## Background
We supply a large pool-equipment manufacturer, which sells our products under its own name and reopens our price every year. It needs a suction pool cleaner for private pools. The cleaner has no power of its own: the pool's filter pump draws water through it by a hose, and the dirt ends up in the pool's filter. The hose is sold separately in 1 m sections.

## Goals
- Travel unattended over floor, coved corner and walls, hold on to a wall, and come down again.
- Run on 76 litres a minute, with up to 0.3 bar of suction.
- Swallow debris. An 8 mm ball lying under the cleaner must get in, a 10 mm ball must pass any higher inlet, and a 15 mm ball must pass everything after the inlets.
- Let the owner clear a blockage and change wearing pieces with nothing more than a small screwdriver.
- Cost us no more than 32 euros, packed, at 20,000 a year, tooling included.

## Constraints
- Works to 3 m depth, in chlorinated water and full sun, all season. Bathers share the water, so nothing toxic may touch it.
- No more than 400 mm across where it meets the pool surface, so that it can turn on steps and benches.
- No more than 1.6 kg dry, without the 1 m hose sections. It must sink unaided and right itself.
- Ends in a male connection for the owner's hose, which has 38 mm (1 1/2 inch) female cuffs. The hose must not twist up as the cleaner turns.
- Owners pull it off the floor and lift it out full of water, by the hose or by whatever stands up from it: allow 60 N either way.
- Any bought part must be available from several makers.

**Design reasoning**

## What 76 litres a minute can do
The flow is 1.27 litres a second. It must carry dirt, move the cleaner and hold it to a wall, with a 15 mm ball passing at any time.

A turbine with gears and cams would need blades 15 mm apart, plus shafts and bearings in gritty water. A pulsing rubber tube has few parts, but the tube flexes at every beat and is a special part. I choose a hammer: a loose wedge that rocks and shuts two passages in turn. It is one moulding with no shaft, which also suits the 32 euros.

A passage holds about 0.2 kg of water (650 mm² × 300 mm) moving at 1.9 m/s. Stopping it gives the body a jolt of about 0.4 N s toward the hose. An upright body would only hop, and one lying flat would never unload its foot. At 45 degrees, 0.7 of the jolt goes each way.

## Making the hammer leave its seat
The wedge is 22 degrees, reaches 83 mm from the centre of its nose and swings 15 degrees. Its nose lies in a groove at the tip of a V-shaped wall, whose two windows are the seats. At 0.3 bar the water presses it on with 68 × 28 mm × 0.03 N/mm² = 57 N, so the wall is 3 mm thick.

It must also let go. The narrowest place is therefore the inlet, a slot of 20 × 48 mm in a cover below the hammer. The seated hammer leaves about 275 mm² of it open, against some 570 mm² in a passage where the web between them ends. The jet runs at 4.6 m/s, a dynamic pressure of ½ × 1000 × 4.6² = 10.6 kPa. It lowers the pressure on the open side below that in the shut passage, and so lifts the hammer. The hammer's tips also overhang the seats, so that inlet pressure gets under them. The gap beside the hammer is 15.9 mm, enough for the 15 mm ball.

The hammer is TPU, which takes the knocks.

## Holding on to a wall
Under water the cleaner should weigh about 2 N. With friction of 0.4 it needs 5 N of hold, or 0.1 kPa over the area inside the sealing skirt (π × 0.128² = 0.051 m²). A disc at the 400 mm limit would take 30% more area of material and mould. I take 350 mm over the fin tips.

A rigid skirt would lose its seal in a coved corner, so the disc is TPU, 2.8 mm thick, with four pleats and 32 fins. It turns freely round the foot with 1 mm of play. The footpad holds it from below and the corners of the housing's two wings from above.

The footpad, also TPU, stands on the floor and leaves slots 9 mm high for the 8 mm ball. More water enters through a mouth in each wing, 10.8 mm high at its narrowest, for the 10 mm ball. A notch in the throat's side wall meters each wing, so that the floor keeps its share.

## One long body, one seam
Two halves bolted along their length would need a seal 300 mm long on each side. Instead the main body is moulded in polypropylene round two long cores, with a web between the passages. The tubes' outer walls grow from 2.2 mm at the seam to 3.2 mm at the top, because the cores taper. The hammer housing has shapes that these cores could not form, so it is a second moulding, cored from both ends. A single hot-plate weld joins the two.

## Weight low, air high
Mass has to turn the cleaner down a wall without breaking 1.6 kg. Lead would need only 28 cm³ for the same wet weight, but a cracked skin would put it in bathing water. I use 42 cm³ of 316 stainless steel, about 0.34 kg, under the housing. Milling this rounded block from bar would waste steel and time, so the price aim makes it a sand casting. A polypropylene jacket is moulded over it, and one screw holds it.

The float is a forked hollow shell of HDPE, pivoted 305 mm up the body. At 3 m the water presses with 0.3 bar. A clamped face 80 mm across and 3.6 mm thick would carry about 0.5 × 0.03 × (80/3.6)² = 7.4 MPa for months, and HDPE creeps. Two ribs therefore prop the head from face to face. I estimate 2.3 N of lift.

Pools differ, so a trim weight clips on at any of five cross ribs, 47.5 mm apart. Its 106 g steel bar weighs 0.9 N in water, so each rib shifts the balance by 0.04 N m. At the rib beside the float's collar it goes on turned round.

## The lifting paths
By the hose, 60 N runs through the cuff, the swivel's flange, the nut and its thread. The body's thread is cut away at both sides, which leaves about 200 mm² in shear, or 0.3 MPa.

By the float, each pivot cap takes 30 N. With a lever of 5.3 mm to the collar's face, its hollow shank sees about 3 MPa there. Its tip, split from 1.4 mm further in, is weaker. The collar is a U that clips on from below, so a pull toward the body's back seats it. When the float lies along the body, the collar's two jaws take the pull against cross ribs, at about 60 / (2 × 3.2 × 7.6) = 1.2 MPa. A pull square to the body while the foot is held puts 60 N × 151 mm = 9 N m on the weld. The same pull by the hose, which first bends 379 mm from the weld, would put 23 N m on it.

## A hose that does not twist
Ball bearings and a rubber seal would cost more and dislike grit. A PVC flange turns on an HDPE washer against a PVC insert, with 0.8 mm of end play under the nut. Suction closes the stack with at most 0.03 × π × 21.1² = 42 N. At a friction of 0.2 that is about 0.16 N m.

A blown LDPE leader, 118 mm long, snaps onto the swivel. Its male end takes the owner's first cuff, so the sharpest bend falls in a cheap piece. There are no cables.

## Tools against 20,000 a year
Every 10,000 euros of tooling costs 0.50 euro a cleaner in the first year. Moulding still wins for these shapes, with sixteen injection moulds and one blow mould. One pivot cap serves both sides. The only bought part is a standard 4.2 × 38 mm tapping screw.

## Assembly and clearing a blockage
Weld the housing to the body, drop in the hammer nose first, and click in the cover. Screw on the ballast. Stack insert, washer and swivel, and tighten the nut. Stretch on the disc, then the footpad. Clip on the collar, hold the welded float in place and press in the caps. Add the trim weight and the leader.

To clear a blockage, press the cover's four pins in through their 4 mm holes with a small screwdriver. Cover and hammer come out through the footpad's opening. Footpad and disc are then stretched off by hand. Unscrewing the nut frees the swivel's washer and insert.

## Check against the brief
- **Travel, wall hold and return:** to be tested. The beat rate, and so the speed, is the least certain point of the design.
- **76 l/min and 0.3 bar:** the inlet is sized for this flow; starting and running are to be tested.
- **Debris:** met inside, with 9 mm for 8, 10.8 for 10 and 15.9 for 15. I count the notch behind each wing mouth, 12.5 mm high, as part of that inlet, which the buyer has yet to confirm. The pleats are too narrow for an 8 mm ball, so the skirt must ride over it; to be tested, and the pleats widened if it doesn't.
- **Clearing and wearing pieces:** a small screwdriver is the only tool; freeing the cover's four pins one after another, stretching disc and footpad off by hand, and turning the nut, which has no grips yet, are to be tested.
- **Width:** met, 350 mm against 400.
- **Mass:** 1.4 kg by estimate, against 1.6; the pieces' masses must be added up to show it.
- **Sinking and righting:** to be tested; about 2 N of wet weight is a small margin. The righting moment must be worked out first, and the ballast enlarged if it falls short.
- **3 m depth:** to be tested for creep and leaks at the float's weld.
- **Chlorine, sun and toxicity:** no lead is used, but the plastics' grades are still to be fixed, sun-resistant and free of toxic stabilisers and pigments. Ageing is to be tested, TPU first. Water reaches the steel through the holes left by the mould's pins, and even 316 can pit in such crevices. The holes must be plugged, which isn't in the model yet.
- **Hose connection and twist:** the male end is made for 38 mm cuffs; grip and free turning are to be tested.
- **60 N lifts:** the stresses worked out are low, but those in the weld and the caps' split tips are still to be calculated; the weld, the caps' split tips and the cuffs' grip are to be tested.
- **Bought parts:** met, one standard screw, sold by several makers.
- **32 euros:** not costed, so open: pieces, tools, assembly and packing must be priced before release. The hammer drive, cast ballast, plain swivel and shared cap serve it.

design.py (build123d, millimetres) builds the pieces and their assembly, and ends with product, the parts list, where each made piece names the folder of its shop programs. Its other words: bodies: what moves as one, the first standing still; joins: how the copies of a body hold; joints: a tree, each at 0 in the pose drawn; holds_by: the pair that keeps a setting, or hand, or load; flexible: thin and springy; stops: copies that meet at the end of a range; order: each copy with the way it comes from, and how far; show: about six seconds of the product at work; yearly: how many are made in a year; spec: the ratings, loads, sizes and flows of such a product; lead: screwed in along its way; tolerances: datums, sizes and fits that matter, by piece. Part 1 of 2:

FILE: design.py
"""Suction pool cleaner with a hammer drive.

The pool pump draws water through the foot and the wing mouths, past a rocking
hammer that shuts two passages in turn, and out by the swivel and the hose.
Pieces on the body are drawn in its frame: X up the body, Y across, Z toward the crest.
"""
import math
from functools import cache

from build123d import *


# ---------------------------------------------------------------- stance
LEAN = 45                     # the body's axis against the floor
AXIS_Z = 13                   # where that axis crosses the disc's
DRAFT = 1.5
SIDES = (-1, 1)

# ---------------------------------------------------------------- disc
DISC_TIP_R, DISC_RIM_R = 175, 170.5
DISC_HUB_R, DISC_SKIRT_R = 66, 128                                # flat hub, cone, flat sealing skirt
DISC_HUB_Z, DISC_T = 14.5, 2.8
DISC_PLAY = 1                 # round the neck
DISC_TURN = -4.5              # first pleat against the body's plane
FIN_COUNT, FIN_T, FIN_TIP_Z = 32, 2.4, 11
FIN_CROWN = [(129, 2), (139, 12.5), (153, 16.5), (165, 15), (DISC_TIP_R, FIN_TIP_Z + 0.6)]
PLEAT_COUNT = 4
PLEAT_RIDGE = [(110, 3.5, 6.5), (130, 5, 12), (150, 5.6, 14), (172, 6, 14)]    # radius, half width, height
PLEAT_FOLD = [(112, 1.6, 3), (130, 3.2, 8.5), (150, 3.8, 9.8), (172, 4.2, 10)]    # open from the rim to the room under the cone
DISC_HOLE_D, DISC_HOLE_R = 12, 88

# ---------------------------------------------------------------- foot and footpad (heights above the floor)
FLANGE_R, FLANGE_Z, FLANGE_T = 61, 10.5, 2.5
FLANGE_FLAT = 58.5            # clocks the footpad
NECK_R, DECK_Z, CEILING_Z = 53, 19.2, 18.2
NECK_BACK, FOOT_MOUTH_R = 33.2, 50.8
PAD_R, PAD_LIP_R, PAD_BACK_LIP, PAD_SOLE_T, PAD_EDGE = 63.5, 57.5, 48, 1.5, 0.6
PAD_OPENING_X, PAD_OPENING_W = (-49.5, 42), 43                    # cover and hammer come out through it
PAD_SLOT_W, PAD_RIB_T, PAD_SIDE_SLOTS = 18, 6, 3
PAD_POCKET = [(38, 26.5), (50, 26.5), (38, 41.5)]                 # cores out each corner block
WING_Z = 18.5                 # the wings' underside, which keeps the disc down

# ---------------------------------------------------------------- hammer housing and main body
WELD_MELT = 0.5               # welded pieces are drawn as moulded: each land has this much stock, which the hot plate takes off
SEAM_X, SEAM_W = 157, 2 * WELD_MELT + 0.2                         # the housing is welded to the main body here, and the gap closes to a line
# Hammer housing: place, tilt of the section, half width, belly, back, fullness of belly and of back
HOUSING = [(6, 45, 55, -33, 33, 0.85, 1), (12, 45, 52, -33, 33, 0.75, 1), (19, 45, 45, -32.8, 33, 0.55, 1),
           (27, 45, 36.5, -32.7, 33, 0.42, 1), (36, 45, 29, -32.7, 33, 0.4, 1), (48, 42, 24.2, -32.7, 33, 0.45, 1),
           (66, 33, 23.1, -32.6, 32.6, 0.33, 1), (90, 20, 22.7, -32.4, 31.6, 0.23, 0.38), (120, 4, 22, -32.6, 31.8, 0.2, 0.22),
           (140, 0, 21.8, -32.6, 31.8, 0.2, 0.22), (SEAM_X, 0, 21.7, -32.4, 31.8, 0.22, 0.25)]
BAND = [(SEAM_X + SEAM_W, *HOUSING[-1][2:]), (162, 21.5, -32.1, 31.7, 0.24, 0.27), (165, 20.4, -31.3, 31.2, 0.32, 0.33)]
SOCKET_DEPTH, SKIRT_T, TONGUE_PLAY = 3, 1.2, 0.2                  # the skirt locates the main body's tongue and hides the flash
MOUTH_Z, MOUTH_H, MOUTH_BACK, MOUTH_R = 21.2, 10.8, 29.8, (0.6, 2)
MOUTH_FRONT = (48.5, 52.5)    # the wing mouths reach further forward, to core out the corner
MOUTH_FLOOR_Y = 23.7
DUCT_Y, DUCT_TOP, HOOD_WALL = 23, 43, 2.2
GATEWAY_Z, GATEWAY_H = (-26, -6), 12.5                            # meters each wing, so that half of the water sweeps the floor
DUCT_LIMIT = [(-40, 44.5, -31.8, 30.4), (60, 42, -29.7, 28.3)]    # place, half width, belly, back

TUBE_Z = 12                   # the two tubes lie this far over and under the axis
TUBE_X, TUBE_R, VALLEY_R = (160, 449), (18.4, 16.8), 4
RAIL_Y, RAIL_ROOT, RAIL_CREST = 20, 1.7, 0.7
RAIL_GAP = 4.6                # under the collar, whose jaws pass through it
RIB_X, RIB_PITCH, RIB_COUNT, RIB_T = 179, 47.5, 6, 3
CREST = [(74, 29), (98, 35.5), (140, 37), (220, 38), (320, 38.3), (392, 39), (424, 36), (446, 30.5), (459, 25.5)]
CREST_T, CREST_ROOT = 3.4, 22
GUSSET_X, GUSSET_Z, GUSSET_COUNT, GUSSET_SLANT, GUSSET_L, GUSSET_T = 193, 28, 5, 30, 44, 2.6
GUSSET_ROOF = [(0, 36.8), (10, 30.5), (16.2, 18)]
KEEL = [(358, 2.5, -28), (368, 5, -35.5), (380, 7.5, -39.5), (402, 8.5, -40.5), (420, 7.5, -41.5), (431, 3, -39.5), (444, 2.2, -33.5), (454, 2, -26)]
KEEL_ROOT, KEEL_WEB = -20, 3
KEEL_POCKET_X, KEEL_POCKET_Z, KEEL_POCKET_W, KEEL_PITCH, KEEL_POCKETS, KEEL_SLANT = 383, -37.5, 10.5, 15.5, 3, 38
SHOULDER = [(448.2, 20.5, 29.5, 0.35), (450.6, 24.8, 29, 0.15), (455, 26.8, 28.1, 0.02), (461, 27, 27, 0)]
SHOULDER_X = SHOULDER[-1][0]
MOUNT_X, MOUNT_Y, MOUNT_Z, MOUNT_ROOT, MOUNT_WALL = (53, 125), 16.7, -44, -24, 2.1
SCREW_X, SCREW_D, SCREW_L, SCREW_HEAD_D, SCREW_HEAD_H = 91, 4.2, 38, 8, 3.5    # self-tapping screw ST4.2
SCREW_BOSS_D, SCREW_PILOT_D, SCREW_PILOT_DEPTH = 9, 3.3, 13

# Waterway. It is narrowest at the cover's inlet: the jet there lowers the pressure on the hammer's open side, and so lifts it off its seat.
BORE_DRAFT = 0.52
THROAT_X, THROAT_Y, THROAT_Z, THROAT_R = 42, 20.9, 30, 5.5        # ends at the cover's ledge
KEY_Z, KEY_W, KEY_H, KEY_L = 7, 3, 2, 20                          # a rib in the throat lets the cover in one way round only
CHAMBER_Y, SEAT_FILLET = 18.6, 1                                  # half sizes in the housing are taken at the ledge
SEAT_T, WINDOW_Y, WINDOW_Z, WINDOW_R, GROOVE_LIP = 3, 14.1, 25.9, 6, 3    # the V-shaped wall of the seats, and its two windows
SEAT_X, RELIEF_GAP = 56, 1.6  # the hammer's tips overhang the seats below this, so that the inlet's pressure gets under them
PORT_X, PORT_Y, PORT_Z = 67, 17.2, 27.2                           # behind the seats
PASSAGE_R = 16.2              # where the tubes begin
FLARE = [(153, 18.6, 28.4), (159, 16.9, 28.1), (164.5, 11.5, 27.6)]    # leads the ports into the passages: place, half width, half height
WEB_T, WEB_DRAFT, WEB_END = 2, 0.25, 390                          # between the two passages
FUNNEL = [(449.5, 25.8), (463.5, 17.6)]                           # place, radius: it leads both passages into the outlet
OUTLET_X, OUTLET_CONE = FUNNEL[-1][0], [(447, 7.5), (453, 17.45)]
BOSS_END, BOSS_BORE_R, NUT_SEAT = 469, 18.4, 5                    # the nut's seat on the shoulder is a flat cone
RECESS_X, RECESS_R, RECESS_Y = 452.2, 24.2, 15.4                  # beside the boss, two recesses core out the shoulder
THREAD_X, THREAD_D, THREAD_PITCH, THREAD_TURNS = 463, 45, 2.5, 2  # moulded in the nut, and on the boss between the recesses
THREAD_DEPTH, THREAD_CREST, THREAD_FLANK, THREAD_PLAY = 0.9, 0.5, 30, 0.15

# ---------------------------------------------------------------- hammer and cover
HAMMER_R, NOSE_R, NOSE_PLAY, HAMMER_END_PLAY = 83, 3, 0.2, 1.8
HAMMER_X = THROAT_X + HAMMER_END_PLAY + HAMMER_R                  # centre of the nose
HAMMER_WEDGE, HAMMER_SWING = 22, 15
HAMMER_Y = (16.8, 17.6)       # half widths at nose and end
HAMMER_CORNER, HAMMER_TIP, HAMMER_EDGE = 5.2, 0.6, 0.6            # chamfers
HAMMER_CHEEK, HAMMER_WEB, HAMMER_END = 4.5, 5.5, 14
DIMPLE_D, DIMPLE_DEPTH, DIMPLE_PITCH = 7.5, 10, 10.5
COVER_T, COVER_PLAY = 2.5, 0.2
INLET_W, INLET_H = 20, 48     # the hammer leaves 280 mm2 of it open, half of a passage
PIN_X, PIN_Z, PIN_D, PIN_CATCH, PIN_HOLE_D = 27, (18, -4), 3.5, 0.8, 4
PIN_RAMP = 35                 # lead-in; the pins' other flank is square, and they are pressed in through their holes to free the cover
LUG_W, LUG_T, LUG_END = 10, 1.5, 23.5
PRESS = 0.02                  # a side, on the clips

# ---------------------------------------------------------------- weights
# Ballast: height, lower end, upper end, half width, fullness
BALLAST = [(MOUNT_Z, 53, 131, 16.9, 1), (-52, 58.5, 126.5, 16.6, 0.95), (-60, 64.5, 119, 15.8, 0.7), (-68, 71, 111, 13.5, 0.45),
           (-74, 77, 103.5, 10.3, 0.25), (-77, 82, 98, 7, 0.05)]
JACKET_T, BALLAST_SEAT_Z = 2, -70
BALLAST_CORE = [(-46, 57, 128, 14.9, 1), (-52, 61.1, 123.8, 14.6, 0.95), (-60, 67.1, 116.2, 13.7, 0.7), (-66, 72, 110.2, 12, 0.5),
                (-70, 75.8, 105.6, 10.3, 0.38), (-73, 79, 101.8, 8.4, 0.25)]
CORE_BORE_D, SCREW_HOLE_D, SCREW_RECESS_D = 13, 4.6, 8.6
CORE_PIN_D, CORE_PIN_PITCH, CORE_PIN_DEPTH = 4, 34, 6             # hold the core in the mould
SOCKET_SIZE = (2.5, 20, 5.5)
PLUG_X, PLUG_SIZE, PLUG_H = 88.5, (66, 28.6), 10.5                # the ballast goes on into the mount, which locates it

CLIP_Y, CLIP_LEAD = 18.6, (1.8, 4)                                # inside of both clips, and the lead-in at their tips
JAW_CREST, JAW_RAMP = 1, 32   # half height; the ramps ride over the rails both ways
TRIM_FLANK, LOCK_FLANK = 35, 15                                   # of the grooves for the rails: only the weight's upper flank lets go
TRIM_JAW_Y, COLLAR_JAW_Y, COLLAR_JAW_L = 16.1, 15.4, 3.2
TRIM_W, TRIM_NOTCH_X = 19.5, 4                                    # the notch in its jaws takes one of the five lower cross ribs, turned round at the one next to the collar
TRIM_X = RIB_X + RIB_PITCH - TRIM_NOTCH_X
TRIM_OUTSIDE = [(25, -63.5), (25, -38), (26, -28), (22.6, -13), (22.1, 8)]
TRIM_INSIDE = [(CLIP_Y + CLIP_LEAD[0], 8), (CLIP_Y, 8 - CLIP_LEAD[1]), (CLIP_Y, -15.5), (22.6, -27.5), (21.7, -39)]
TRIM_BELLY, TRIM_EDGE = -67, 0.8
TRIM_RIB_W, TRIM_RIB_H, TRIM_RIB_Z = 2.4, 0.7, -59                # a low rib down each arm
TRIM_BAR, TRIM_BAR_Z = (15, 45, 20), -51.3
TRIM_HOLE_D, TRIM_HOLE_PITCH = 4.5, 35
TRIM_BAR_HOLE_D = 3.5
TRIM_SLOTS, TRIM_SLOT_W, TRIM_SLOT_DEPTH = [(-8.5, -48), (0, -46), (8.5, -48)], 3.6, 1.2

# ---------------------------------------------------------------- float
PIVOT_X, PIVOT_Z = 305, 12.5
COLLAR_W, COLLAR_T, COLLAR_TOP, COLLAR_CORNER, COLLAR_RIB = 19, 4.5, 22, 4, (3.5, 1.6)
COLLAR_BOSS_R, COLLAR_BORE_END = 8.5, 24
CATCH_Y, CATCH_H = (28.5, 33.5), 10.2                             # wider than the barbs, so that they catch at any angle
CAP_D, CAP_H = 18, 6
CAP_JOURNAL_D, CAP_SHANK_D, CAP_BORE_D = 10, 8.4, 5.2
CAP_TIP_Y, CAP_BARB, CAP_BARB_W, CAP_SLIT = 29.3, 0.75, 5.4, (3, 15)
FLOAT_RAKE = 10.5             # from square to the body
FLOAT_SWING = (-84.7, 52.1)   # at each end it lies on the body's crest
FLOAT_Y, FORK_Y, FORK_X, FORK_ARCH = 56, 46, 114, 30
FLOAT_FACE_T, FLOAT_WALL = 3.6, 2.8                               # they leave about 2.3 N of lift
FLOAT_DRAFT, FLOAT_PLAY = 0.6, 0.3
FLOAT_TAPER = (90, 220, 8)    # the head narrows from, to, by
EYE_R, EYE_BORE_D, EYE_END = 10, CAP_JOURNAL_D + 0.6, 7.4         # both eyes are whole in the back shell, clear of the weld
FLOAT_CROWN, FLOAT_TIP_ARCH = 8.5, 7
FLOAT_GATE_X = 205.1          # a small flat at the tip takes the gates
# Side outline from the eye along the front, round the tip and down the back: place, height, share of crown, share of tip arch
FLOAT_SIDE = [(0, EYE_R, 0, 0), (15, 12, 0.1, 0), (38, 17, 0.6, 0), (66, 22, 1, 0), (94, 25, 1, 0), (120, 23, 1, 0),
              (148, 18, 1, 0), (163, 15.5, 1, 0), (179, 12.5, 0.95, 0), (188.5, 10.3, 0.7, 0.6), (195.5, 8.2, 0.3, 1), (198.5, 4.5, 0, 1),
              (196, -0.5, 0, 1), (189.5, -7, 0, 0.8), (179, -13.5, 0, 0.5), (165, -18.5, 0, 0.2), (154, -17.5, 0, 0), (142, -11, 0, 0),
              (130, -3.5, 0, 0), (114, 2.5, 0, 0), (94, 4.5, 0, 0), (66, 3.5, 0, 0), (38, 0, 0, 0), (16, -6.5, 0, 0), (0, -EYE_R, 0, 0)]
FLOAT_SEAM = [(12, 0), (38, 10.5), (66, 17.2), (94, 20.3), (120, 18.4), (148, 13.5), (179, 7.8), (196, 4.5)]    # hot-plate weld
NOTCHES, NOTCH_W, NOTCH_DEPTH, NOTCH_SIDE, NOTCH_FRONT = FLOAT_SIDE[6:9], 2.2, 1, 15, 26
FLASH_TRAP = (1.1, WELD_MELT)                                     # each rim stands back round its weld bead, until the weld closes: width, depth
PROP_X, PROP_Y, PROP_SIZE = 160, 20, (16, 2.2)

# ---------------------------------------------------------------- swivel and hose
INSERT_T, WASHER_T, SWIVEL_FLANGE_T, SWIVEL_PLAY = 1.5, 1, 3, 0.8
INSERT_R, WASHER_R, SWIVEL_FLANGE_R, SWIVEL_BORE_R = 21.1, 20.8, 21.1, 16.3
SPIGOT_R, SPIGOT_END = 19.3, 531                                  # 38.6 at the nut to 37.8 at the tip, for a 38 mm (1 1/2 inch) pool hose cuff
SPIGOT_CATCH, SPIGOT_FLANK, SPIGOT_LEAD = 0.4, 25, (3, 0.75)      # a groove takes the cuff's last ring
SPIGOT_GROOVE = (0.9, 0.6)    # its floor, before and behind the ring's middle
NUT_SKIN = [(SHOULDER_X, 25.2), (474, 23.6), (488, 22)]
HOSE_R, HOSE_WALL, HOSE_GAP = 21.5, 1, 1
HOSE_GRIP = 0.1               # the cuff's rings stretch by this over the spigot
RING_BAND, SPIGOT_BAND = 0.3, 0.14                                # plus or minus, on the diameters of the cuff's rings and of the spigot
CUFF_L, CUFF_GROOVES, GROOVE_W = 44, (9, 13, 17, 37), (1.8, 0.6)
RIPPLE_PITCH, RIPPLE_DEPTH, RIPPLES = 4.6, 2.4, 6
MALE_BEAD, MALE_FLANK = 0.2, 35                                   # the male cuff is the spigot's shape, with a bead behind its groove because it gives too

BODY = Location((0, 0, AXIS_Z), (0, -LEAN, 0))
FLOOR = Plane(BODY.inverse())                           # the floor, seen from the body
DISC_UNDERSIDE = [(NECK_R + DISC_PLAY, DISC_HUB_Z), (DISC_HUB_R, DISC_HUB_Z), (DISC_SKIRT_R, 0), (DISC_RIM_R, 0)]
SEAT_ANGLE = (HAMMER_WEDGE + HAMMER_SWING) / 2 - math.degrees(NOSE_PLAY / HAMMER_R)
WELD_X = SEAM_X - SOCKET_DEPTH
BOSS_R = THREAD_D / 2 - THREAD_DEPTH
WASHER_X = BOSS_END + INSERT_T
SWIVEL_X = WASHER_X + WASHER_T
HOSE_X = NUT_SKIN[-1][0] + HOSE_GAP
SPIGOT_GROOVE_X = HOSE_X + CUFF_GROOVES[-1]
CAP_L = FLOAT_Y + FLOAT_PLAY - CAP_TIP_Y
MALE_CUFF_L = SPIGOT_END - HOSE_X
HOSE_L = CUFF_L + RIPPLES * RIPPLE_PITCH + 4 + MALE_CUFF_L


# ================================================================ shared shapes
def slope(degrees):
    return math.tan(math.radians(degrees))


def between(x, xs, values):
    return values[0] + (values[1] - values[0]) * (x - xs[0]) / (xs[1] - xs[0])


def bore(size, x):
    """A half size of the waterway at x, from its size at the cover's ledge."""
    return size - (x - THROAT_X) * slope(BORE_DRAFT)


def spigot_r(x):
    return SPIGOT_R - (x - HOSE_X) * slope(BORE_DRAFT)


def nut_seat(r):
    """The point of the nut's seat at a radius."""
    return SHOULDER_X - (r - BOSS_R + 1) * slope(NUT_SEAT), r


def across(x, tilt=0):
    """The plane across the body at x; its own x is Y, its own y is Z."""
    return Plane((x, 0, 0), x_dir=(0, 1, 0), z_dir=(1, 0, slope(tilt)))


def mirrored(half):
    return [*half, *[(-u, v) for u, v in reversed(half) if u]]


def oval(plane, half, low, high, full_low, full_high, lean=DRAFT):
    """A section between an ellipse (fullness 0) and a rounded box (1), with draft away from its middle line."""
    mid, edges = (low + high) / 2, []
    for side, end, full, way in ((1, high, full_high, 1), (1, low, full_low, -1), (-1, low, full_low, 1), (-1, high, full_high, -1)):
        near, corner = 0.4 + 0.6 * full, 0.785 + 0.215 * full
        rise = end - mid
        drop = math.copysign(half * slope(lean), rise)
        poles = [(0, rise), (near, rise - near * drop), (corner, corner * (rise - drop)), (1, near * (rise - drop)), (1, 0)]
        edges.append(Edge.make_bezier(*[plane.from_local_coords((side * u * half, mid + v)) for u, v in poles[::way]]))
    return Face(Wire(edges))


def evenly(rows, count):
    """Rows at even steps, on curves that pass through the given ones and never overshoot them."""
    steps = [abs(b[0] - a[0]) for a, b in zip(rows, rows[1:])]
    rates = [[(v - u) / h for u, v in zip(a, b)] for a, b, h in zip(rows, rows[1:], steps)]
    slopes = [rates[0], *([2 * p * q / (p + q) if p * q > 0 else 0 for p, q in zip(a, b)] for a, b in zip(rates, rates[1:])), rates[-1]]
    out = []
    for i in range(count):
        run, k = i * sum(steps) / (count - 1), 0
        while k < len(steps) - 1 and run > steps[k]:
            run, k = run - steps[k], k + 1
        t, h = run / steps[k], steps[k]
        out.append([(1 + 2 * t) * (1 - t) ** 2 * a + t * (1 - t) ** 2 * h * p + t * t * (3 - 2 * t) * b + t * t * (t - 1) * h * q
                    for a, b, p, q in zip(rows[k], rows[k + 1], slopes[k], slopes[k + 1])])
    return out


def lofted(sections, ruled=False):
    return Solid.make_loft([section.outer_wire() for section in sections], ruled)


def outline(points, plane=Plane.XY):
    return Face(Wire.make_polygon([plane.from_local_coords(p) for p in points]))


def turned(profile):
    """A ring about X from (x, radius) points."""
    return Solid.revolve(outline(profile), 360, Axis.X)


def upright(profile, plane=Plane.XY):
    """A ring about the plane's normal from (radius, height) points."""
    side = Plane(plane.origin, x_dir=plane.x_dir, z_dir=-plane.y_dir)
    return Solid.revolve(outline(profile, side), 360, Axis(plane.origin, plane.z_dir))


# ================================================================ hammer housing and main body
def twin_section(x, r, valley=0):
    """Two circles, one over the other, with a rounded valley on each side."""
    centre = math.sqrt((r + valley) ** 2 - TUBE_Z ** 2)
    y, z = centre * r / (r + valley), TUBE_Z * valley / (r + valley)
    with BuildSketch(across(x)) as section:
        with BuildLine():
            for side in SIDES:
                ThreePointArc((-y, side * z), (0, side * (TUBE_Z + r)), (y, side * z))
                if valley:
                    ThreePointArc((side * y, -z), (side * (centre - valley), 0), (side * y, z))
        make_face()
    return section.sketch.faces()[0]


def rounded_section(x, half_y, half_z, corner):
    with BuildSketch(across(x)) as section:
        RectangleRounded(2 * half_y, 2 * half_z, corner)
    return section.sketch.faces()[0]


def throat_section(x, half_y, half_z, corner=THROAT_R):
    return rounded_section(x, bore(half_y, x), bore(half_z, x), bore(corner, x))


def port_section(x, wall=0):
    """Both ports together; they widen upward."""
    grow = wall + (x - THROAT_X) * slope(BORE_DRAFT)
    return rounded_section(x, PORT_Y + grow, PORT_Z + grow, PORT_Y + grow - 0.3)


def seam_section(x, inset):
    _, _, half, low, high, *full = HOUSING[-1]
    return oval(across(x), half - inset, low + inset, high - inset, *full)


def wedge_section(nose_r, half_angle, length):
    """A wedge with a round nose at the origin, opening toward -X, in the XZ plane."""
    a = math.radians(half_angle)
    touch = (nose_r * math.sin(a), nose_r * math.cos(a))
    end = (-length, touch[1] + (length + touch[0]) * math.tan(a))
    with BuildSketch(Plane.XZ) as section:
        with BuildLine():
            Polyline(touch, end, (end[0], -end[1]), (touch[0], -touch[1]))
            ThreePointArc((touch[0], -touch[1]), (nose_r, 0), touch)
        make_face()
    return section.sketch


def housing_sections(wall=0):
    """Its sections from the foot upward; a wall takes more of the width where the wings flare."""
    rows, sections = evenly(HOUSING, 26), []
    for (x, tilt, half, low, high, *full), above in zip(rows, rows[1:] + rows[-1:]):
        stretch, flare = math.hypot(1, slope(tilt)), math.hypot(1, (half - above[2]) / 5)
        sections.append(oval(across(x, tilt), half - wall * flare, (low + wall) * stretch, (high - wall) * stretch, *full))
    return sections


@cache
def housing():
    """The hammer housing, flaring into the two wings."""
    with BuildPart() as part:
        add(lofted(housing_sections()))
        with BuildSketch(Plane(FLOOR.origin, x_dir=(0, 1, 0), z_dir=FLOOR.x_dir)):
            Polygon(*mirrored([(0, 0), (70, 0), (70, WING_Z + 0.3), (0, WING_Z - 0.5)]), align=None)
        extrude(amount=80, both=True, mode=Mode.SUBTRACT)
    return part.part


def crest(keep):
    """The fin along the back, below (Keep.BOTTOM) or above (Keep.TOP) the seam."""
    with BuildPart() as part:
        with BuildSketch(Plane.XZ):
            with BuildLine():
                Spline(*CREST)
                Polyline(CREST[-1], (CREST[-1][0], CREST_ROOT), (CREST[0][0], CREST_ROOT), CREST[0])
            make_face()
        extrude(amount=CREST_T / 2, both=True)
        fillet(part.edges().filter_by(GeomType.BSPLINE), CREST_T / 2 - 0.4)
        split(bisect_by=across(SEAM_X + SEAM_W * (keep == Keep.TOP)), keep=keep)
    return part.part


def gusset():
    """One slanted rib on both flanks of the crest, about x = 0."""
    with BuildPart() as part:
        with BuildSketch(Plane.XZ):
            with Locations((0, GUSSET_Z)):
                Rectangle(GUSSET_L, GUSSET_T, rotation=GUSSET_SLANT)
        extrude(amount=GUSSET_ROOF[-1][0] + 1, both=True, taper=DRAFT)
        with BuildSketch(Plane.YZ):
            with BuildLine():
                ThreePointArc(*GUSSET_ROOF)
                mirror(about=Plane.YZ)
                Line(GUSSET_ROOF[-1], (-GUSSET_ROOF[-1][0], GUSSET_ROOF[-1][1]))
            make_face()
        extrude(amount=GUSSET_L, both=True, mode=Mode.INTERSECT)
    return part.part


def keel():
    """The skid under the upper end: a web with slanted ribs and a bottom rail."""
    def pocket(x0, x1, z0):
        shift = lambda z: (z - KEEL_POCKET_Z) / slope(KEEL_SLANT)
        return [(x0 + shift(z0), z0), (x1 + shift(z0), z0), (x1 + shift(-18), -18), (x0 + shift(-18), -18)]

    starts = [KEEL_POCKET_X + i * KEEL_PITCH for i in range(KEEL_POCKETS)]
    tail = KEEL_POCKET_X - KEEL_PITCH + KEEL_POCKET_W
    with BuildPart() as part:
        add(lofted([oval(across(x), half, low, KEEL_ROOT, 0.6, 0.9) for x, half, low in evenly(KEEL, 14)]))
        for side in SIDES:
            with BuildSketch(Plane.XZ.offset(side * KEEL_WEB / 2)):
                Polygon(*pocket(tail - 50, tail, -45), align=None)
                for x in starts:
                    Polygon(*pocket(x, x + KEEL_POCKET_W, KEEL_POCKET_Z), align=None)
            extrude(amount=side * 9, taper=-DRAFT, mode=Mode.SUBTRACT)
    return part.part


def cross_rib(x):
    r = between(x, TUBE_X, TUBE_R) - 0.3
    half = [(x - RIB_T / 2, 0), (x - RIB_T / 2, r - 0.8), (x - RIB_T / 2 + 0.8, r), (x + RIB_T / 2 - 0.8, r), (x + RIB_T / 2, r - 0.8)]
    plan = half[1:] + [(u, -v) for u, v in reversed(half[1:])]
    return Solid.extrude(outline(plan, Plane.XY.offset(-TUBE_Z)), (0, 0, 2 * TUBE_Z))


def mount_room():
    """The hollow of the ballast mount, open downward."""
    with BuildPart() as part:
        with BuildSketch(Plane.XY.offset(MOUNT_Z)):
            with Locations((sum(MOUNT_X) / 2, 0)):
                RectangleRounded(MOUNT_X[1] - MOUNT_X[0] - 2 * MOUNT_WALL, 2 * (MOUNT_Y - MOUNT_WALL), 1.5)
        extrude(amount=MOUNT_ROOT - MOUNT_Z, taper=1)
    return part.part


def belly_relief():
    """Inside the mount the belly keeps an even wall round the port and the seat.."""
    with BuildPart() as part:
        add(mount_room())
        split(bisect_by=Plane((SEAT_X + SEAT_T, 0, 0), z_dir=(1, 0, -slope(1))), keep=Keep.TOP)
        add(lofted([port_section(x, SEAT_T + 0.7) for x in (SEAT_X, SEAM_X)], ruled=True), mode=Mode.SUBTRACT)
        add(seat_wedge(SEAT_T + 0.3, MOUNT_Y), mode=Mode.SUBTRACT)
    return part.part


def mount():
    end_draft = MOUNT_Y * slope(DRAFT)
    half = [(MOUNT_X[0], 0), (MOUNT_X[0] + end_draft, MOUNT_Y), (MOUNT_X[1] - end_draft, MOUNT_Y), (MOUNT_X[1], 0)]
    with BuildPart() as part:
        with BuildSketch(Plane.XY.offset(MOUNT_Z)):
            Polygon(*half, *[(x, -y) for x, y in half[2:0:-1]], align=None)
        extrude(amount=MOUNT_ROOT - MOUNT_Z + 4)
        add(mount_room(), mode=Mode.SUBTRACT)
    return part.part


def screw_pilot():
    return Solid.make_cylinder(SCREW_PILOT_D / 2, SCREW_PILOT_DEPTH + 1, Plane((SCREW_X, 0, MOUNT_Z - 1)))


def foot_ring():
    top = FLANGE_Z + FLANGE_T
    with BuildPart() as part:
        add(upright([(0, FLANGE_Z), (FLANGE_R, FLANGE_Z), (FLANGE_R, top - 0.8), (NECK_R, top), (NECK_R, DECK_Z - 0.2), (0, DECK_Z + 0.6)], FLOOR))
        for side in SIDES:
            split(bisect_by=Plane(FLOOR.from_local_coords((FLANGE_FLAT, 0)), z_dir=FLOOR.x_dir + Vector(0, side * slope(DRAFT), 0)), keep=Keep.BOTTOM)
        back = lambda z: z - AXIS_Z - NECK_BACK * math.sqrt(2)
        with BuildSketch(Plane(FLOOR.origin, x_dir=FLOOR.x_dir, z_dir=(0, -1, 0))):      # behind, the housing's back runs down to the flange
            Polygon((back(top + 0.05), top + 0.05), (back(DECK_Z + 6), DECK_Z + 6), (-70, DECK_Z + 6), (-70, top + 0.05), align=None)
        extrude(amount=FLANGE_R, both=True, taper=-0.6, mode=Mode.SUBTRACT)
    return part.part


@cache
def housing_skin():
    """The hammer housing as its two mould halves form it, before the cores."""
    with BuildPart() as part:
        add(housing())
        add(crest(Keep.BOTTOM))
        add(mount())
        add(belly_relief(), mode=Mode.SUBTRACT)
        with Locations((SCREW_X, 0, MOUNT_Z)):
            Cone(SCREW_BOSS_D / 2, SCREW_BOSS_D / 2 + 0.4, MOUNT_ROOT - MOUNT_Z + 1, align=(Align.CENTER, Align.CENTER, Align.MIN))
        add(foot_ring())
    return part.part


def wing_duct(side):
    """The way from a wing mouth down round the throat's side wall."""
    with BuildPart() as part:
        sections = housing_sections(HOOD_WALL)[:8]
        add(lofted(sections))
        add(Solid.extrude(sections[0], (-8, 0, 0)))
        add(lofted([oval(across(x), *sizes, 0.2, 0.42, 0) for x, *sizes in DUCT_LIMIT], ruled=True), mode=Mode.INTERSECT)
        with BuildSketch(Plane(FLOOR.origin, x_dir=(0, 1, 0), z_dir=FLOOR.x_dir)):
            Polygon(*[(side * y, z) for y, z in [(DUCT_Y, FLANGE_Z - 1.5), (FLANGE_R, FLANGE_Z - 1.5), (FLANGE_R, DUCT_TOP), (DUCT_Y + 0.45, DUCT_TOP)][::side]], align=None)
        extrude(amount=100, both=True, mode=Mode.INTERSECT)
    return part.part


def foot_mouth():
    """The hollow under the deck; the throat's side walls run down through it to the footpad."""
    neck = FLANGE_Z + FLANGE_T
    rings = [Face(Wire.make_circle(FOOT_MOUTH_R - 0.2 - rise * slope(2 * DRAFT), FLOOR.offset(neck + rise))).translate(FLOOR.x_dir * rise) for rise in (-1, 8)]
    with BuildPart() as part:
        add(upright([(0, neck), (FOOT_MOUTH_R, neck), (FOOT_MOUTH_R - 0.2, CEILING_Z - 2.4), (FOOT_MOUTH_R - 3.2, CEILING_Z), (0, CEILING_Z)], FLOOR))
        add(lofted(rings, ruled=True), mode=Mode.INTERSECT)           # behind, it leans with the core's pull
        add(upright([(0, FLANGE_Z - 1), (FOOT_MOUTH_R + (FLANGE_T + 1) * slope(LEAN + DRAFT), FLANGE_Z - 1), (FOOT_MOUTH_R, neck), (0, neck)], FLOOR))
        split(bisect_by=Plane((0, 0, THROAT_Z), z_dir=(slope(1), 0, 1)), keep=Keep.BOTTOM)
        sill = [(THROAT_Y, FLANGE_Z), (DUCT_Y - 0.1, FLANGE_Z), (DUCT_Y + 0.2, CEILING_Z + 1), (THROAT_Y - 0.3, CEILING_Z + 1)]
        with BuildSketch(Plane(FLOOR.origin, x_dir=(0, 1, 0), z_dir=FLOOR.x_dir)):
            for side in SIDES:
                Polygon(*[(side * y, z) for y, z in sill[::side]], align=None)
        extrude(amount=FLANGE_R, both=True, mode=Mode.SUBTRACT)
    return part.part


def gateways():
    """A notch at the front of each side wall of the throat, from the wing's duct."""
    low, high = GATEWAY_Z
    with BuildPart() as part:
        with BuildSketch(Plane.XZ):
            Polygon((-30, low - 0.6), (40, low + 0.6), (40, high - 0.6), (-30, high + 0.6), align=None)
        extrude(amount=DUCT_Y + 1.5, both=True)
        split(bisect_by=FLOOR.offset(FLANGE_Z + GATEWAY_H), keep=Keep.BOTTOM)
    return part.part


def seat_wedge(grow, half_width):
    """The wedge between the hammer's two seats, grown by a wall."""
    section = wedge_section(NOSE_R + NOSE_PLAY + grow, SEAT_ANGLE, HAMMER_X - THROAT_X + 1)
    return Pos(HAMMER_X, 0, 0) * Solid.extrude(section.faces()[0].translate((0, -half_width, 0)), (0, 2 * half_width, 0))


def chamber():
    """The hammer's room: its sloping walls are the seats, and its tip is the groove that bears the nose."""
    with BuildPart() as part:
        add(seat_wedge(0, CHAMBER_Y + 1))
        add(lofted([throat_section(x, CHAMBER_Y, THROAT_Z - 0.1) for x in (THROAT_X - 2, HAMMER_X + 5)], ruled=True), mode=Mode.INTERSECT)
        fillet([edge for edge in part.edges() if edge.center().X > THROAT_X + 5 and abs(edge.center().Y) > CHAMBER_Y - THROAT_R
                and abs(abs(edge.center().Z) - seat_z(edge.center().X)) < 1.5], SEAT_FILLET)
        relief = [(THROAT_X - 3, THROAT_Z - 0.05), (SEAT_X - 6, THROAT_Z - 0.05), (SEAT_X, seat_z(SEAT_X) + RELIEF_GAP)]
        add(lofted([throat_section(x, CHAMBER_Y + 0.1, half_z) for x, half_z in relief], ruled=True))
    return part.part


def seat_z(x):
    return (NOSE_R + NOSE_PLAY) / math.cos(math.radians(SEAT_ANGLE)) + (HAMMER_X - x) * slope(SEAT_ANGLE)


def seat_wall():
    """The V-shaped wall stops under its windows' roofs, so that each roof ends in a square step."""
    with BuildPart() as part:
        add(seat_wedge(SEAT_T, CHAMBER_Y + 1))
        for way in SIDES:
            split(bisect_by=Plane((0, 0, way * (bore(WINDOW_Z, PORT_X) - 0.3)), z_dir=(0, 0, way)), keep=Keep.BOTTOM)
    return part.part


def seat_windows():
    with BuildPart() as part:
        add(lofted([throat_section(x, WINDOW_Y, WINDOW_Z, WINDOW_R) for x in (THROAT_X + 5, HAMMER_X - GROOVE_LIP)], ruled=True))
        add(seat_wedge(SEAT_T + 0.2, CHAMBER_Y), mode=Mode.INTERSECT)
    return part.part


def cover_key():
    """The rib on one side wall of the throat; it ends in the ledge."""
    def section(x, shrink):
        half, crest = KEY_W / 2 - shrink, THROAT_Y - KEY_H + shrink
        return outline([(crest, KEY_Z - half), (THROAT_Y + 1, KEY_Z - half), (THROAT_Y + 1, KEY_Z + half), (crest, KEY_Z + half)], across(x))

    return lofted([section(THROAT_X - KEY_L, KEY_L * slope(1)), section(THROAT_X + 1, 0)], ruled=True)


@cache
def lower_waterway():
    """All that the housing's foot core forms: foot mouth, wing ducts, throat, chamber and the seats' windows."""
    with BuildPart() as part:
        add(lofted([throat_section(x, THROAT_Y, THROAT_Z) for x in (-40, THROAT_X)], ruled=True))
        add(chamber())
        add(seat_windows())
        add([wing_duct(side) for side in SIDES])
        add(foot_mouth())
        add(gateways())
        add(cover_key(), mode=Mode.SUBTRACT)
    return part.part


@cache
def ports():
    """All that the housing's top core forms: the two ports behind the seats, and the socket for the main body."""
    web = [(HAMMER_X + 2, NOSE_R + SEAT_T - 0.3), (HAMMER_X + 11, WEB_T / 2 + 0.5), (SEAM_X, WEB_T / 2)]
    with BuildPart() as part:
        add(lofted([port_section(PORT_X + i * (SEAM_X - PORT_X) / 7) for i in range(8)], ruled=True))
        add(seat_wall(), mode=Mode.SUBTRACT)
        with BuildSketch(Plane.XZ):
            Polygon(*[(x, -z) for x, z in web], *web[::-1], align=None)
        extrude(amount=CHAMBER_Y + 1, both=True, mode=Mode.SUBTRACT)
        add(lofted([seam_section(WELD_X, SKIRT_T + 0.1), seam_section(SEAM_X + 1, SKIRT_T - 0.05)], ruled=True))
    return part.part


def wing_mouth(side, reach=60):
    """A side intake, and the two holes for the cover's pins."""
    back = lambda z: z - AXIS_Z - MOUTH_BACK * math.sqrt(2)
    top = MOUTH_Z + MOUTH_H
    wall = Plane(FLOOR.from_local_coords((0, side * MOUTH_FLOOR_Y)), x_dir=FLOOR.x_dir, z_dir=(0, -1, 0))
    with BuildPart() as part:
        with BuildSketch(wall) as mouth:
            Polygon((back(MOUTH_Z), MOUTH_Z), (MOUTH_FRONT[0], MOUTH_Z), (MOUTH_FRONT[1], top), (back(top), top), align=None)
            fillet(mouth.vertices().sort_by(Axis.X)[1:], MOUTH_R[1])
            fillet(mouth.vertices().sort_by(Axis.X)[0], MOUTH_R[0])
        extrude(amount=-side * (reach - MOUTH_FLOOR_Y), taper=-1)
        for z in PIN_Z:
            add(Solid.make_cylinder(PIN_HOLE_D / 2, reach - CHAMBER_Y, Plane((PIN_X, side * CHAMBER_Y, z), z_dir=(0, side, 0))))
    return part.part


@cache
def make_hammer_housing():
    with BuildPart() as part:
        add(housing_skin())
        add(lower_waterway(), mode=Mode.SUBTRACT)
        add(ports(), mode=Mode.SUBTRACT)
        for side in SIDES:
            add(wing_mouth(side), mode=Mode.SUBTRACT)
        add(screw_pilot(), mode=Mode.SUBTRACT)
    return part.part


@cache
def body_skin():
    """The main body before its cores."""
    rail = mirrored([(RAIL_Y - 3.6, -TUBE_Z - RAIL_ROOT), (RAIL_Y, -TUBE_Z - RAIL_CREST), (RAIL_Y, -TUBE_Z + RAIL_CREST), (RAIL_Y - 3.6, -TUBE_Z + RAIL_ROOT)])
    collar_stops = [PIVOT_X + side * (COLLAR_JAW_L + RIB_T + 0.4) / 2 for side in SIDES]
    with BuildPart() as part:
        add(lofted([twin_section(x, r, VALLEY_R) for x, r in evenly(list(zip(TUBE_X, TUBE_R)), 9)]))
        for start, end in ((TUBE_X[0] + 1, PIVOT_X - RAIL_GAP / 2), (PIVOT_X + RAIL_GAP / 2, TUBE_X[1] - 0.5)):
            extrude(outline(rail, across(start)), amount=end - start, dir=(1, 0, 0))
        add([cross_rib(x) for x in [RIB_X + i * RIB_PITCH for i in range(RIB_COUNT)] + collar_stops])
        add(lofted([oval(across(x), *sizes) for x, *sizes in BAND]))
        add(lofted([seam_section(WELD_X, SKIRT_T + TONGUE_PLAY + 0.4), seam_section(SEAM_X + SEAM_W + 1, SKIRT_T + TONGUE_PLAY - 0.2)], ruled=True))
        add(lofted([oval(across(x), half, -high, high, full, full, 0) for x, half, high, full in evenly(SHOULDER, 7)]))
        add(turned([nut_seat(BOSS_R - 2), nut_seat(THREAD_D), (BOSS_END, THREAD_D), (BOSS_END, BOSS_R - 2)]), mode=Mode.SUBTRACT)
        add(outlet_boss())
        add(crest(Keep.TOP))
        with Locations(*[(GUSSET_X + i * RIB_PITCH, 0, 0) for i in range(GUSSET_COUNT)]):
            add(gusset())
        add(keel())
    return part.part


def thread(x, root_r, crest_r):
    """The turns of a thread that begins at x."""
    way = math.copysign(1, crest_r - root_r)
    flank = [(crest_r - way * depth, THREAD_CREST / 2 + depth * slope(THREAD_FLANK)) for depth in (0.08, THREAD_DEPTH + 0.3)]
    section = outline([*[(r, -half) for r, half in flank[::-1]], (crest_r, 0), *flank], Plane.XZ)
    turn = Solid.sweep(section, Wire([Edge.make_helix(THREAD_PITCH, THREAD_PITCH, root_r)]), is_frenet=True)
    return [turn.moved(across(x + i * THREAD_PITCH).location) for i in range(THREAD_TURNS)]


def boss_core():
    return turned([(RECESS_X, 0), (RECESS_X, BOSS_R + 0.1), (BOSS_END, BOSS_R - 0.07), (BOSS_END, 0)])


def boss_recesses():
    """Their steel slides along the flanks of the boss, which have no thread."""
    with BuildPart() as part:
        add(turned([(RECESS_X, 0), (RECESS_X, RECESS_R - 0.15), (BOSS_END, RECESS_R + 0.15), (BOSS_END, 0)]))
        with BuildSketch(across(BOSS_END)):
            Rectangle(2 * RECESS_Y, 2 * THREAD_D)
        extrude(amount=RECESS_X - BOSS_END, taper=-1, mode=Mode.SUBTRACT)
        add(boss_core(), mode=Mode.SUBTRACT)
    return part.part


def outlet_boss():
    with BuildPart() as part:
        add(thread(THREAD_X, BOSS_R, THREAD_D / 2))
        with Locations((THREAD_X, 0, 0)):
            Box(THREAD_D, 2 * RECESS_Y - 0.8, 2 * THREAD_D, mode=Mode.INTERSECT)
        add(boss_core())
    return part.part


def passage_r(x):
    return PASSAGE_R - (x - TUBE_X[0]) * slope(BORE_DRAFT)


def web_t(x):
    return WEB_T + 2 * (x - SEAM_X) * slope(WEB_DRAFT)


@cache
def passages():
    """What the main body's two long cores form; their tips make the funnel, and go on into the outlet core, which steadies them."""
    (start, wide), (end, narrow) = FUNNEL
    tip = BOSS_END - 2
    web = [(x, web_t(x) / 2) for x in (WELD_X - 3, tip + 1)]
    with BuildPart() as part:
        add(lofted([twin_section(x, passage_r(x)) for x in (WELD_X - 0.9, tip + 1)], ruled=True))
        add(turned([(SEAM_X - 10, 0), (SEAM_X - 10, 40), (start - 20, 40), (start - 1, between(start - 1, (start, end), (wide, narrow))),
                    (tip, between(tip, (start, end), (wide, narrow))), (tip, 0)]), mode=Mode.INTERSECT)
        add(lofted([rounded_section(x, half_y, half_z, half_y - 0.3) for x, half_y, half_z in FLARE], ruled=True))
        with BuildSketch(Plane.XZ):
            Polygon(*[(x, -z) for x, z in web], *web[::-1], align=None)
        extrude(amount=PORT_Y + 5, both=True, mode=Mode.SUBTRACT)
    return part.part


@cache
def outlet_room():
    """What the outlet core forms: the seat of the insert, the outlet, and the gap over the web's end."""
    def gap(x, half_width):
        high = web_t(x) / 2 + 0.3
        return outline(mirrored([(half_width, -high), (half_width, high)]), across(x))

    waist = math.sqrt(passage_r(WEB_END) ** 2 - (TUBE_Z - web_t(WEB_END) / 2) ** 2)
    with BuildPart() as part:
        add(turned([(OUTLET_CONE[0][0], 0), *OUTLET_CONE, FUNNEL[-1], (OUTLET_X, BOSS_BORE_R - 0.15),
                    (BOSS_END + 1, BOSS_BORE_R), (BOSS_END + 1, 0)]))
        add(lofted([gap(WEB_END, waist - 1.3), gap(OUTLET_CONE[1][0] - 1, waist - 0.7)], ruled=True))
    return part.part


@cache
def make_main_body():
    """Two passages, one over the other, that meet in the outlet."""
    with BuildPart() as part:
        add(body_skin())
        add(boss_recesses(), mode=Mode.SUBTRACT)
        add(passages(), mode=Mode.SUBTRACT)
        add(outlet_room(), mode=Mode.SUBTRACT)
    return part.part


# ================================================================ hammer drive
def hammer_dimples():
    return [Solid.make_cone(DIMPLE_D / 2 + 0.2, DIMPLE_D / 2 - 0.2, DIMPLE_DEPTH + 2, Plane((-HAMMER_R - 2, i * DIMPLE_PITCH, k * DIMPLE_PITCH), z_dir=(1, 0, 0)))
            for i in (-1, 0, 1) for k in (-1, 0, 1)]


def make_hammer():
    """A wedge with two cheeks, a web and a curved end, about the centre of its nose.."""
    width = lambda x: between(x, (0, -HAMMER_R), HAMMER_Y)
    with BuildPart() as part:
        extrude(wedge_section(NOSE_R, HAMMER_WEDGE / 2, HAMMER_R + 1), amount=HAMMER_Y[1] + 1, both=True)
        with BuildSketch(Plane.XY):
            Polygon((5, -width(5)), (5, width(5)), (-90, width(-90)), (-90, -width(-90)), align=None)
        extrude(amount=25, both=True, taper=0.5, mode=Mode.INTERSECT)
        Cylinder(HAMMER_R, 60, rotation=(90, 0, 0), mode=Mode.INTERSECT)
        chamfer([edge for edge in part.edges() if abs(edge.center().Y) > HAMMER_Y[0] - 0.5], HAMMER_EDGE)
        for side in SIDES:
            start, end = -6, -HAMMER_R + HAMMER_END
            with BuildSketch(Plane.XY.offset(side * HAMMER_WEB / 2)):
                with Locations(((start + end) / 2, 0)):
                    RectangleRounded(start - end, 2 * (HAMMER_Y[0] - HAMMER_CHEEK), 3)
            extrude(amount=side * 20, taper=-2, mode=Mode.SUBTRACT)
        add(hammer_dimples(), mode=Mode.SUBTRACT)
        for way in SIDES:                                   # the tips clear the chamber's roof and corners, and stay sharp to shed the jet
            tip = Vector(-HAMMER_R * math.cos(math.radians(HAMMER_WEDGE / 2)), 0, way * (HAMMER_R * math.sin(math.radians(HAMMER_WEDGE / 2)) + NOSE_R))
            split(bisect_by=Plane(tip - Vector(0, 0, way * HAMMER_TIP), z_dir=(-slope(HAMMER_SWING / 2), 0, way)), keep=Keep.BOTTOM)
            for side in SIDES:
                out = Vector(-0.25, side * 0.68, way * 0.68)
                split(bisect_by=Plane(tip + Vector(0, side * HAMMER_Y[1], 0) - out * HAMMER_CORNER / 2, z_dir=out), keep=Keep.BOTTOM)
    return part.part


def cover_pin(side):
    """Ramped on the flank that goes in first; the square flank holds the cover against back flow and the hammer's knocks."""
    edge, tip = THROAT_Y - COVER_PLAY, bore(THROAT_Y, PIN_X) + PIN_CATCH
    with BuildPart() as part:
        with BuildSketch(Plane((PIN_X, side * (edge - 1), 0), z_dir=(0, side, 0))):
            Circle(PIN_D / 2)
        extrude(amount=tip - edge + 1)
        split(bisect_by=Plane((PIN_X + PIN_D / 2, side * edge, 0), z_dir=(slope(PIN_RAMP), side, 0)), keep=Keep.BOTTOM)
    return part.part


def make_hammer_cover():
    """Keeps the hammer in and forms the inlet jet."""
    half_y, half_z = THROAT_Y - COVER_PLAY, THROAT_Z - COVER_PLAY
    with BuildPart() as part:
        with BuildSketch(across(THROAT_X - COVER_T)):
            RectangleRounded(2 * half_y, 2 * half_z, THROAT_R)
            SlotOverall(INLET_H, INLET_W, rotation=90, mode=Mode.SUBTRACT)
            with Locations((half_y, KEY_Z)):
                Rectangle(2 * (KEY_H + COVER_PLAY), KEY_W + 0.8, mode=Mode.SUBTRACT)
        extrude(amount=COVER_T)
        with BuildSketch(across(THROAT_X - COVER_T)):
            with Locations(*[(side * (half_y - LUG_T / 2), z) for side in SIDES for z in PIN_Z]):
                Rectangle(LUG_T, LUG_W)
        extrude(amount=LUG_END - THROAT_X + COVER_T, taper=0.6)
        with Locations(*[(0, 0, z) for z in PIN_Z]):
            add([cover_pin(side) for side in SIDES])
    return part.part


# ================================================================ disc and footpad
def pleat(rows):
    return lofted([outline([(-half, -1), (half, -1), (half * 0.2, high), (-half * 0.2, high)], across(r)) for r, half, high in rows])

def disc_fin():
    with BuildPart() as part:
        with BuildSketch(Plane.XZ):
            with BuildLine():
                Spline(*FIN_CROWN)
                Polyline(FIN_CROWN[-1], (DISC_TIP_R, FIN_TIP_Z), (DISC_RIM_R - 0.5, DISC_T - 0.5), (FIN_CROWN[0][0], 1), FIN_CROWN[0])
            make_face()
        extrude(amount=FIN_T / 2, both=True)
    return part.part


def make_disc():
    top = [(r, z + DISC_T) for r, z in reversed(DISC_UNDERSIDE)]
    with BuildPart() as part:
        add(upright(DISC_UNDERSIDE + top))
        with PolarLocations(0, PLEAT_COUNT):
            add(pleat(PLEAT_RIDGE))
        add(upright([*DISC_UNDERSIDE, (DISC_RIM_R, 30), (DISC_UNDERSIDE[0][0], 30)]), mode=Mode.INTERSECT)
        with PolarLocations(0, PLEAT_COUNT):
            add(pleat(PLEAT_FOLD), mode=Mode.SUBTRACT)
        with PolarLocations(0, FIN_COUNT, 180 / FIN_COUNT):
            add(disc_fin())
        with PolarLocations(DISC_HOLE_R, PLEAT_COUNT, 180 / PLEAT_COUNT):
            Cylinder(DISC_HOLE_D / 2, 40, mode=Mode.SUBTRACT)
    return part.part


def make_footpad():
    """Stretched over the foot flange."""
    sole = FLANGE_Z - PAD_SOLE_T
    pitch = PAD_SLOT_W + PAD_RIB_T
    with BuildPart() as part:
        add(upright([(0, FLANGE_Z), (0, 0), (PAD_R - 3.5, 0), (PAD_R - 0.1, sole), (PAD_R, DISC_HUB_Z - PAD_EDGE),
                     (PAD_R - PAD_EDGE, DISC_HUB_Z), (PAD_LIP_R, DISC_HUB_Z), (PAD_LIP_R, FLANGE_Z)]))
        with BuildSketch(Plane.XY.offset(FLANGE_Z)):        # the lip is wider behind the body
            Circle(PAD_LIP_R + 1)
            split(bisect_by=Plane.YZ.offset(-PAD_BACK_LIP), keep=Keep.BOTTOM)
        extrude(amount=DISC_HUB_Z - FLANGE_Z)
        add(foot_ring().moved(BODY), mode=Mode.SUBTRACT)
        with BuildSketch(Plane.XY.offset(sole)):
            with GridLocations(pitch, 0, PAD_SIDE_SLOTS, 1):
                Rectangle(PAD_SLOT_W, 2 * PAD_R + 4)
            with Locations((PAD_OPENING_X[1] + 1, 0)):
                Rectangle(2 * PAD_R + PAD_OPENING_X[1], PAD_OPENING_W + 0.4, align=(Align.MAX, Align.CENTER))
            with Locations((PAD_R - 10, 0)):
                with GridLocations(0, pitch, 1, 2):
                    Rectangle(30, PAD_SLOT_W)
            for way in SIDES:
                for side in SIDES:
                    Polygon(*[(way * x, side * y) for x, y in PAD_POCKET[::way * side]], align=None)
        extrude(amount=-sole - 1, taper=-3, mode=Mode.SUBTRACT)
        with BuildSketch(Plane.XY.offset(sole)):
            with Locations((sum(PAD_OPENING_X) / 2, 0)):
                RectangleRounded(PAD_OPENING_X[1] - PAD_OPENING_X[0], PAD_OPENING_W, 3)
        extrude(amount=PAD_SOLE_T, mode=Mode.SUBTRACT)
    return part.part


# ================================================================ weights
def belly(rows):
    return lofted([oval(Plane((0, 0, z), x_dir=(0, -1, 0)), half, low, high, full, full, 0) for z, low, high, half, full in evenly(rows, 10)])


def core_pins():
    floor = MOUNT_Z + PLUG_H - JACKET_T - CORE_PIN_DEPTH
    return [Solid.make_cylinder(CORE_PIN_D / 2, 15, Plane((SCREW_X + side * CORE_PIN_PITCH / 2, 0, floor))) for side in SIDES]


def ballast_casting():
    with BuildPart() as part:
        add(belly(BALLAST_CORE))
        split(bisect_by=Plane((MOUNT_X[1] - SOCKET_SIZE[0] - JACKET_T, 0, BALLAST_CORE[0][0]), z_dir=(1, 0, -slope(2))), keep=Keep.BOTTOM)
        with BuildSketch(Plane.XY.offset(BALLAST_CORE[0][0])):
            with Locations((PLUG_X + 0.3, 0)):
                RectangleRounded(PLUG_SIZE[0] - 2 * JACKET_T - 0.6, PLUG_SIZE[1] - 2 * JACKET_T, 3)
        extrude(amount=PLUG_H, taper=2)
    return part.part


def make_ballast_core():
    with BuildPart() as part:
        add(ballast_casting())
        with Locations((SCREW_X, 0, MOUNT_Z + PLUG_H)):
            Hole(CORE_BORE_D / 2)
        add(core_pins(), mode=Mode.SUBTRACT)
    return part.part


@cache
def ballast_skin():
    boss_r = SCREW_BOSS_D / 2 + 0.4
    with BuildPart() as part:
        add(belly(BALLAST))
        split(bisect_by=Plane((MOUNT_X[1], 0, MOUNT_Z), z_dir=(1, 0, -slope(DRAFT))), keep=Keep.BOTTOM)
        with Locations((MOUNT_X[1], 0, MOUNT_Z)):           # open socket in the upper end
            Box(2 * SOCKET_SIZE[0], SOCKET_SIZE[1], 2 * SOCKET_SIZE[2], mode=Mode.SUBTRACT)
        with BuildSketch(Plane.XY.offset(MOUNT_Z)):
            with Locations((PLUG_X, 0)):
                RectangleRounded(*PLUG_SIZE, 3)
        extrude(amount=PLUG_H, taper=DRAFT)
        add(upright([(0, MOUNT_Z + PLUG_H + 1), (boss_r + 0.25, MOUNT_Z + PLUG_H + 1), (boss_r, MOUNT_Z), (SCREW_HOLE_D / 2 + 0.3, MOUNT_Z),
                     (SCREW_HOLE_D / 2, BALLAST_SEAT_Z), (SCREW_RECESS_D / 2, BALLAST_SEAT_Z), (SCREW_RECESS_D / 2 + 0.2, BALLAST[-1][0] - 1),
                     (0, BALLAST[-1][0] - 1)], Plane((SCREW_X, 0, 0))), mode=Mode.SUBTRACT)
        add(core_pins(), mode=Mode.SUBTRACT)
    return part.part


def make_ballast_jacket():
    with BuildPart() as part:
        add(ballast_skin())
        add(make_ballast_core(), mode=Mode.SUBTRACT)
    return part.part


def make_ballast_screw():
    with BuildPart() as part:
        add(upright([(0, -SCREW_L), (0.4, -SCREW_L), (SCREW_D / 2, 0.8 * SCREW_D - SCREW_L), (SCREW_D / 2, 0), (SCREW_HEAD_D / 2, 0),
                     (SCREW_HEAD_D / 2, 2), (2.6, SCREW_HEAD_H), (0, SCREW_HEAD_H)]))
        with BuildSketch(Plane.XY.offset(SCREW_HEAD_H)):
            Rectangle(4.4, 1)
            Rectangle(1, 4.4)
        extrude(amount=-2, mode=Mode.SUBTRACT)
    return part.part


def clip_jaws(tip_y, length):
    """The two jaws that lie in the body's valleys and meet its cross ribs."""
    root = JAW_CREST + (CLIP_Y - tip_y) / slope(JAW_RAMP)
    with BuildPart() as part:
        with BuildSketch(Plane.YZ):
            Polygon((CLIP_Y + 1, -root), (CLIP_Y + 1, root), (CLIP_Y + 0.3, root), (tip_y, JAW_CREST), (tip_y, -JAW_CREST), (CLIP_Y + 0.3, -root), align=None)
            mirror(about=Plane.YZ)
        extrude(amount=length / 2, both=True, taper=1)
    return part.part


def rail_grooves(flank):
    """They catch on the body's two rails; the angle of the upper flank decides whether a pull lets go."""
    def section(x):
        draft = abs(x) * slope(0.7)
        floor, half = RAIL_Y - PRESS + draft, RAIL_CREST + 0.1 + draft
        depth = RAIL_Y - CLIP_Y + 0.4
        side = [(floor - depth, -half - depth * slope(LOCK_FLANK)), (floor, -half), (floor, half), (floor - depth, half + depth * slope(flank))]
        return outline(mirrored([(y, z - TUBE_Z) for y, z in side]), across(x))

    return lofted([section(x) for x in (-TRIM_W, 0, TRIM_W)], ruled=True)


def trim_notch(reach=14):
    with BuildPart() as part:
        with BuildSketch(Plane.XY.offset(-7)):
            with Locations((TRIM_NOTCH_X, 0)):
                Rectangle(RIB_T + 0.4, 2 * (CLIP_Y - 0.3))
        extrude(amount=reach)
    return part.part


def trim_holes(diameter):
    return [Solid.make_cylinder(diameter / 2, 2 * TRIM_W, Plane((-TRIM_W, side * TRIM_HOLE_PITCH / 2, TRIM_BAR_Z), z_dir=(1, 0, 0))) for side in SIDES]


def make_trim_bar():
    with BuildPart() as part:
        with Locations((0, 0, TRIM_BAR_Z)):
            Box(*TRIM_BAR)
        add(trim_holes(TRIM_BAR_HOLE_D), mode=Mode.SUBTRACT)
    return part.part


@cache
def trim_skin():
    half = TRIM_OUTSIDE + TRIM_INSIDE
    with BuildPart() as part:
        with BuildSketch(Plane.YZ) as profile:
            with BuildLine():
                Polyline(*mirrored(half))
                ThreePointArc(half[0], (0, TRIM_BELLY), (-half[0][0], half[0][1]))
            make_face()
            fillet([v for v in profile.vertices() if v.Y < -20], 3.5)
        extrude(amount=TRIM_W / 2, both=True, taper=1)
        fillet([edge for face in part.faces().filter_by(Plane.YZ) for edge in face.edges()], TRIM_EDGE)
        rib = [(TRIM_OUTSIDE[0][0] - 0.1, TRIM_RIB_Z - 2), *[(y + TRIM_RIB_H, z) for y, z in [(TRIM_OUTSIDE[0][0], TRIM_RIB_Z), *TRIM_OUTSIDE[1:3]]], TRIM_OUTSIDE[3]]
        with BuildSketch(Plane.YZ):
            Polygon(*rib, *[(y - 2, z) for y, z in rib[::-1]], align=None)
            mirror(about=Plane.YZ)
        extrude(amount=TRIM_RIB_W / 2, both=True, taper=10)
        add(clip_jaws(TRIM_JAW_Y, TRIM_W - 0.5))
        add(trim_notch(), mode=Mode.SUBTRACT)
        add(rail_grooves(TRIM_FLANK), mode=Mode.SUBTRACT)
        for side in SIDES:
            with BuildSketch(across(side * TRIM_W / 2)):
                for y, top in TRIM_SLOTS:
                    with Locations((y, top - 12)):
                        SlotOverall(24, TRIM_SLOT_W, rotation=90)
            extrude(amount=-side * TRIM_SLOT_DEPTH, taper=10, mode=Mode.SUBTRACT)
        add(trim_holes(TRIM_HOLE_D), mode=Mode.SUBTRACT)
    return part.part


def make_trim_clip():
    with BuildPart() as part:
        add(trim_skin())
        add(make_trim_bar(), mode=Mode.SUBTRACT)
    return part.part


# ================================================================ float
def collar_bore(side):
    """The bore for a pivot cap."""
    r = CAP_SHANK_D / 2
    return upright([(0, COLLAR_BORE_END), (r + 0.05, COLLAR_BORE_END), (r + 0.25, FORK_Y - 0.7), (r + 0.8, FORK_Y), (0, FORK_Y)],
                   Plane((0, 0, PIVOT_Z), z_dir=(0, side, 0)))


def collar_band(x, floor, inside, outside, top):
    """A U round the lower tube, between two distances from the body."""
    with BuildSketch(across(x)) as band:
        for gap, mode in ((outside, Mode.ADD), (inside, Mode.SUBTRACT)):
            with Locations((0, floor - gap)):
                RectangleRounded(2 * (CLIP_Y + gap), 80, COLLAR_CORNER + gap, align=(Align.CENTER, Align.MIN), mode=mode)
        with Locations((0, top)):
            Rectangle(80, 80, align=(Align.CENTER, Align.MIN), mode=Mode.SUBTRACT)
    return band.sketch.faces()[0]
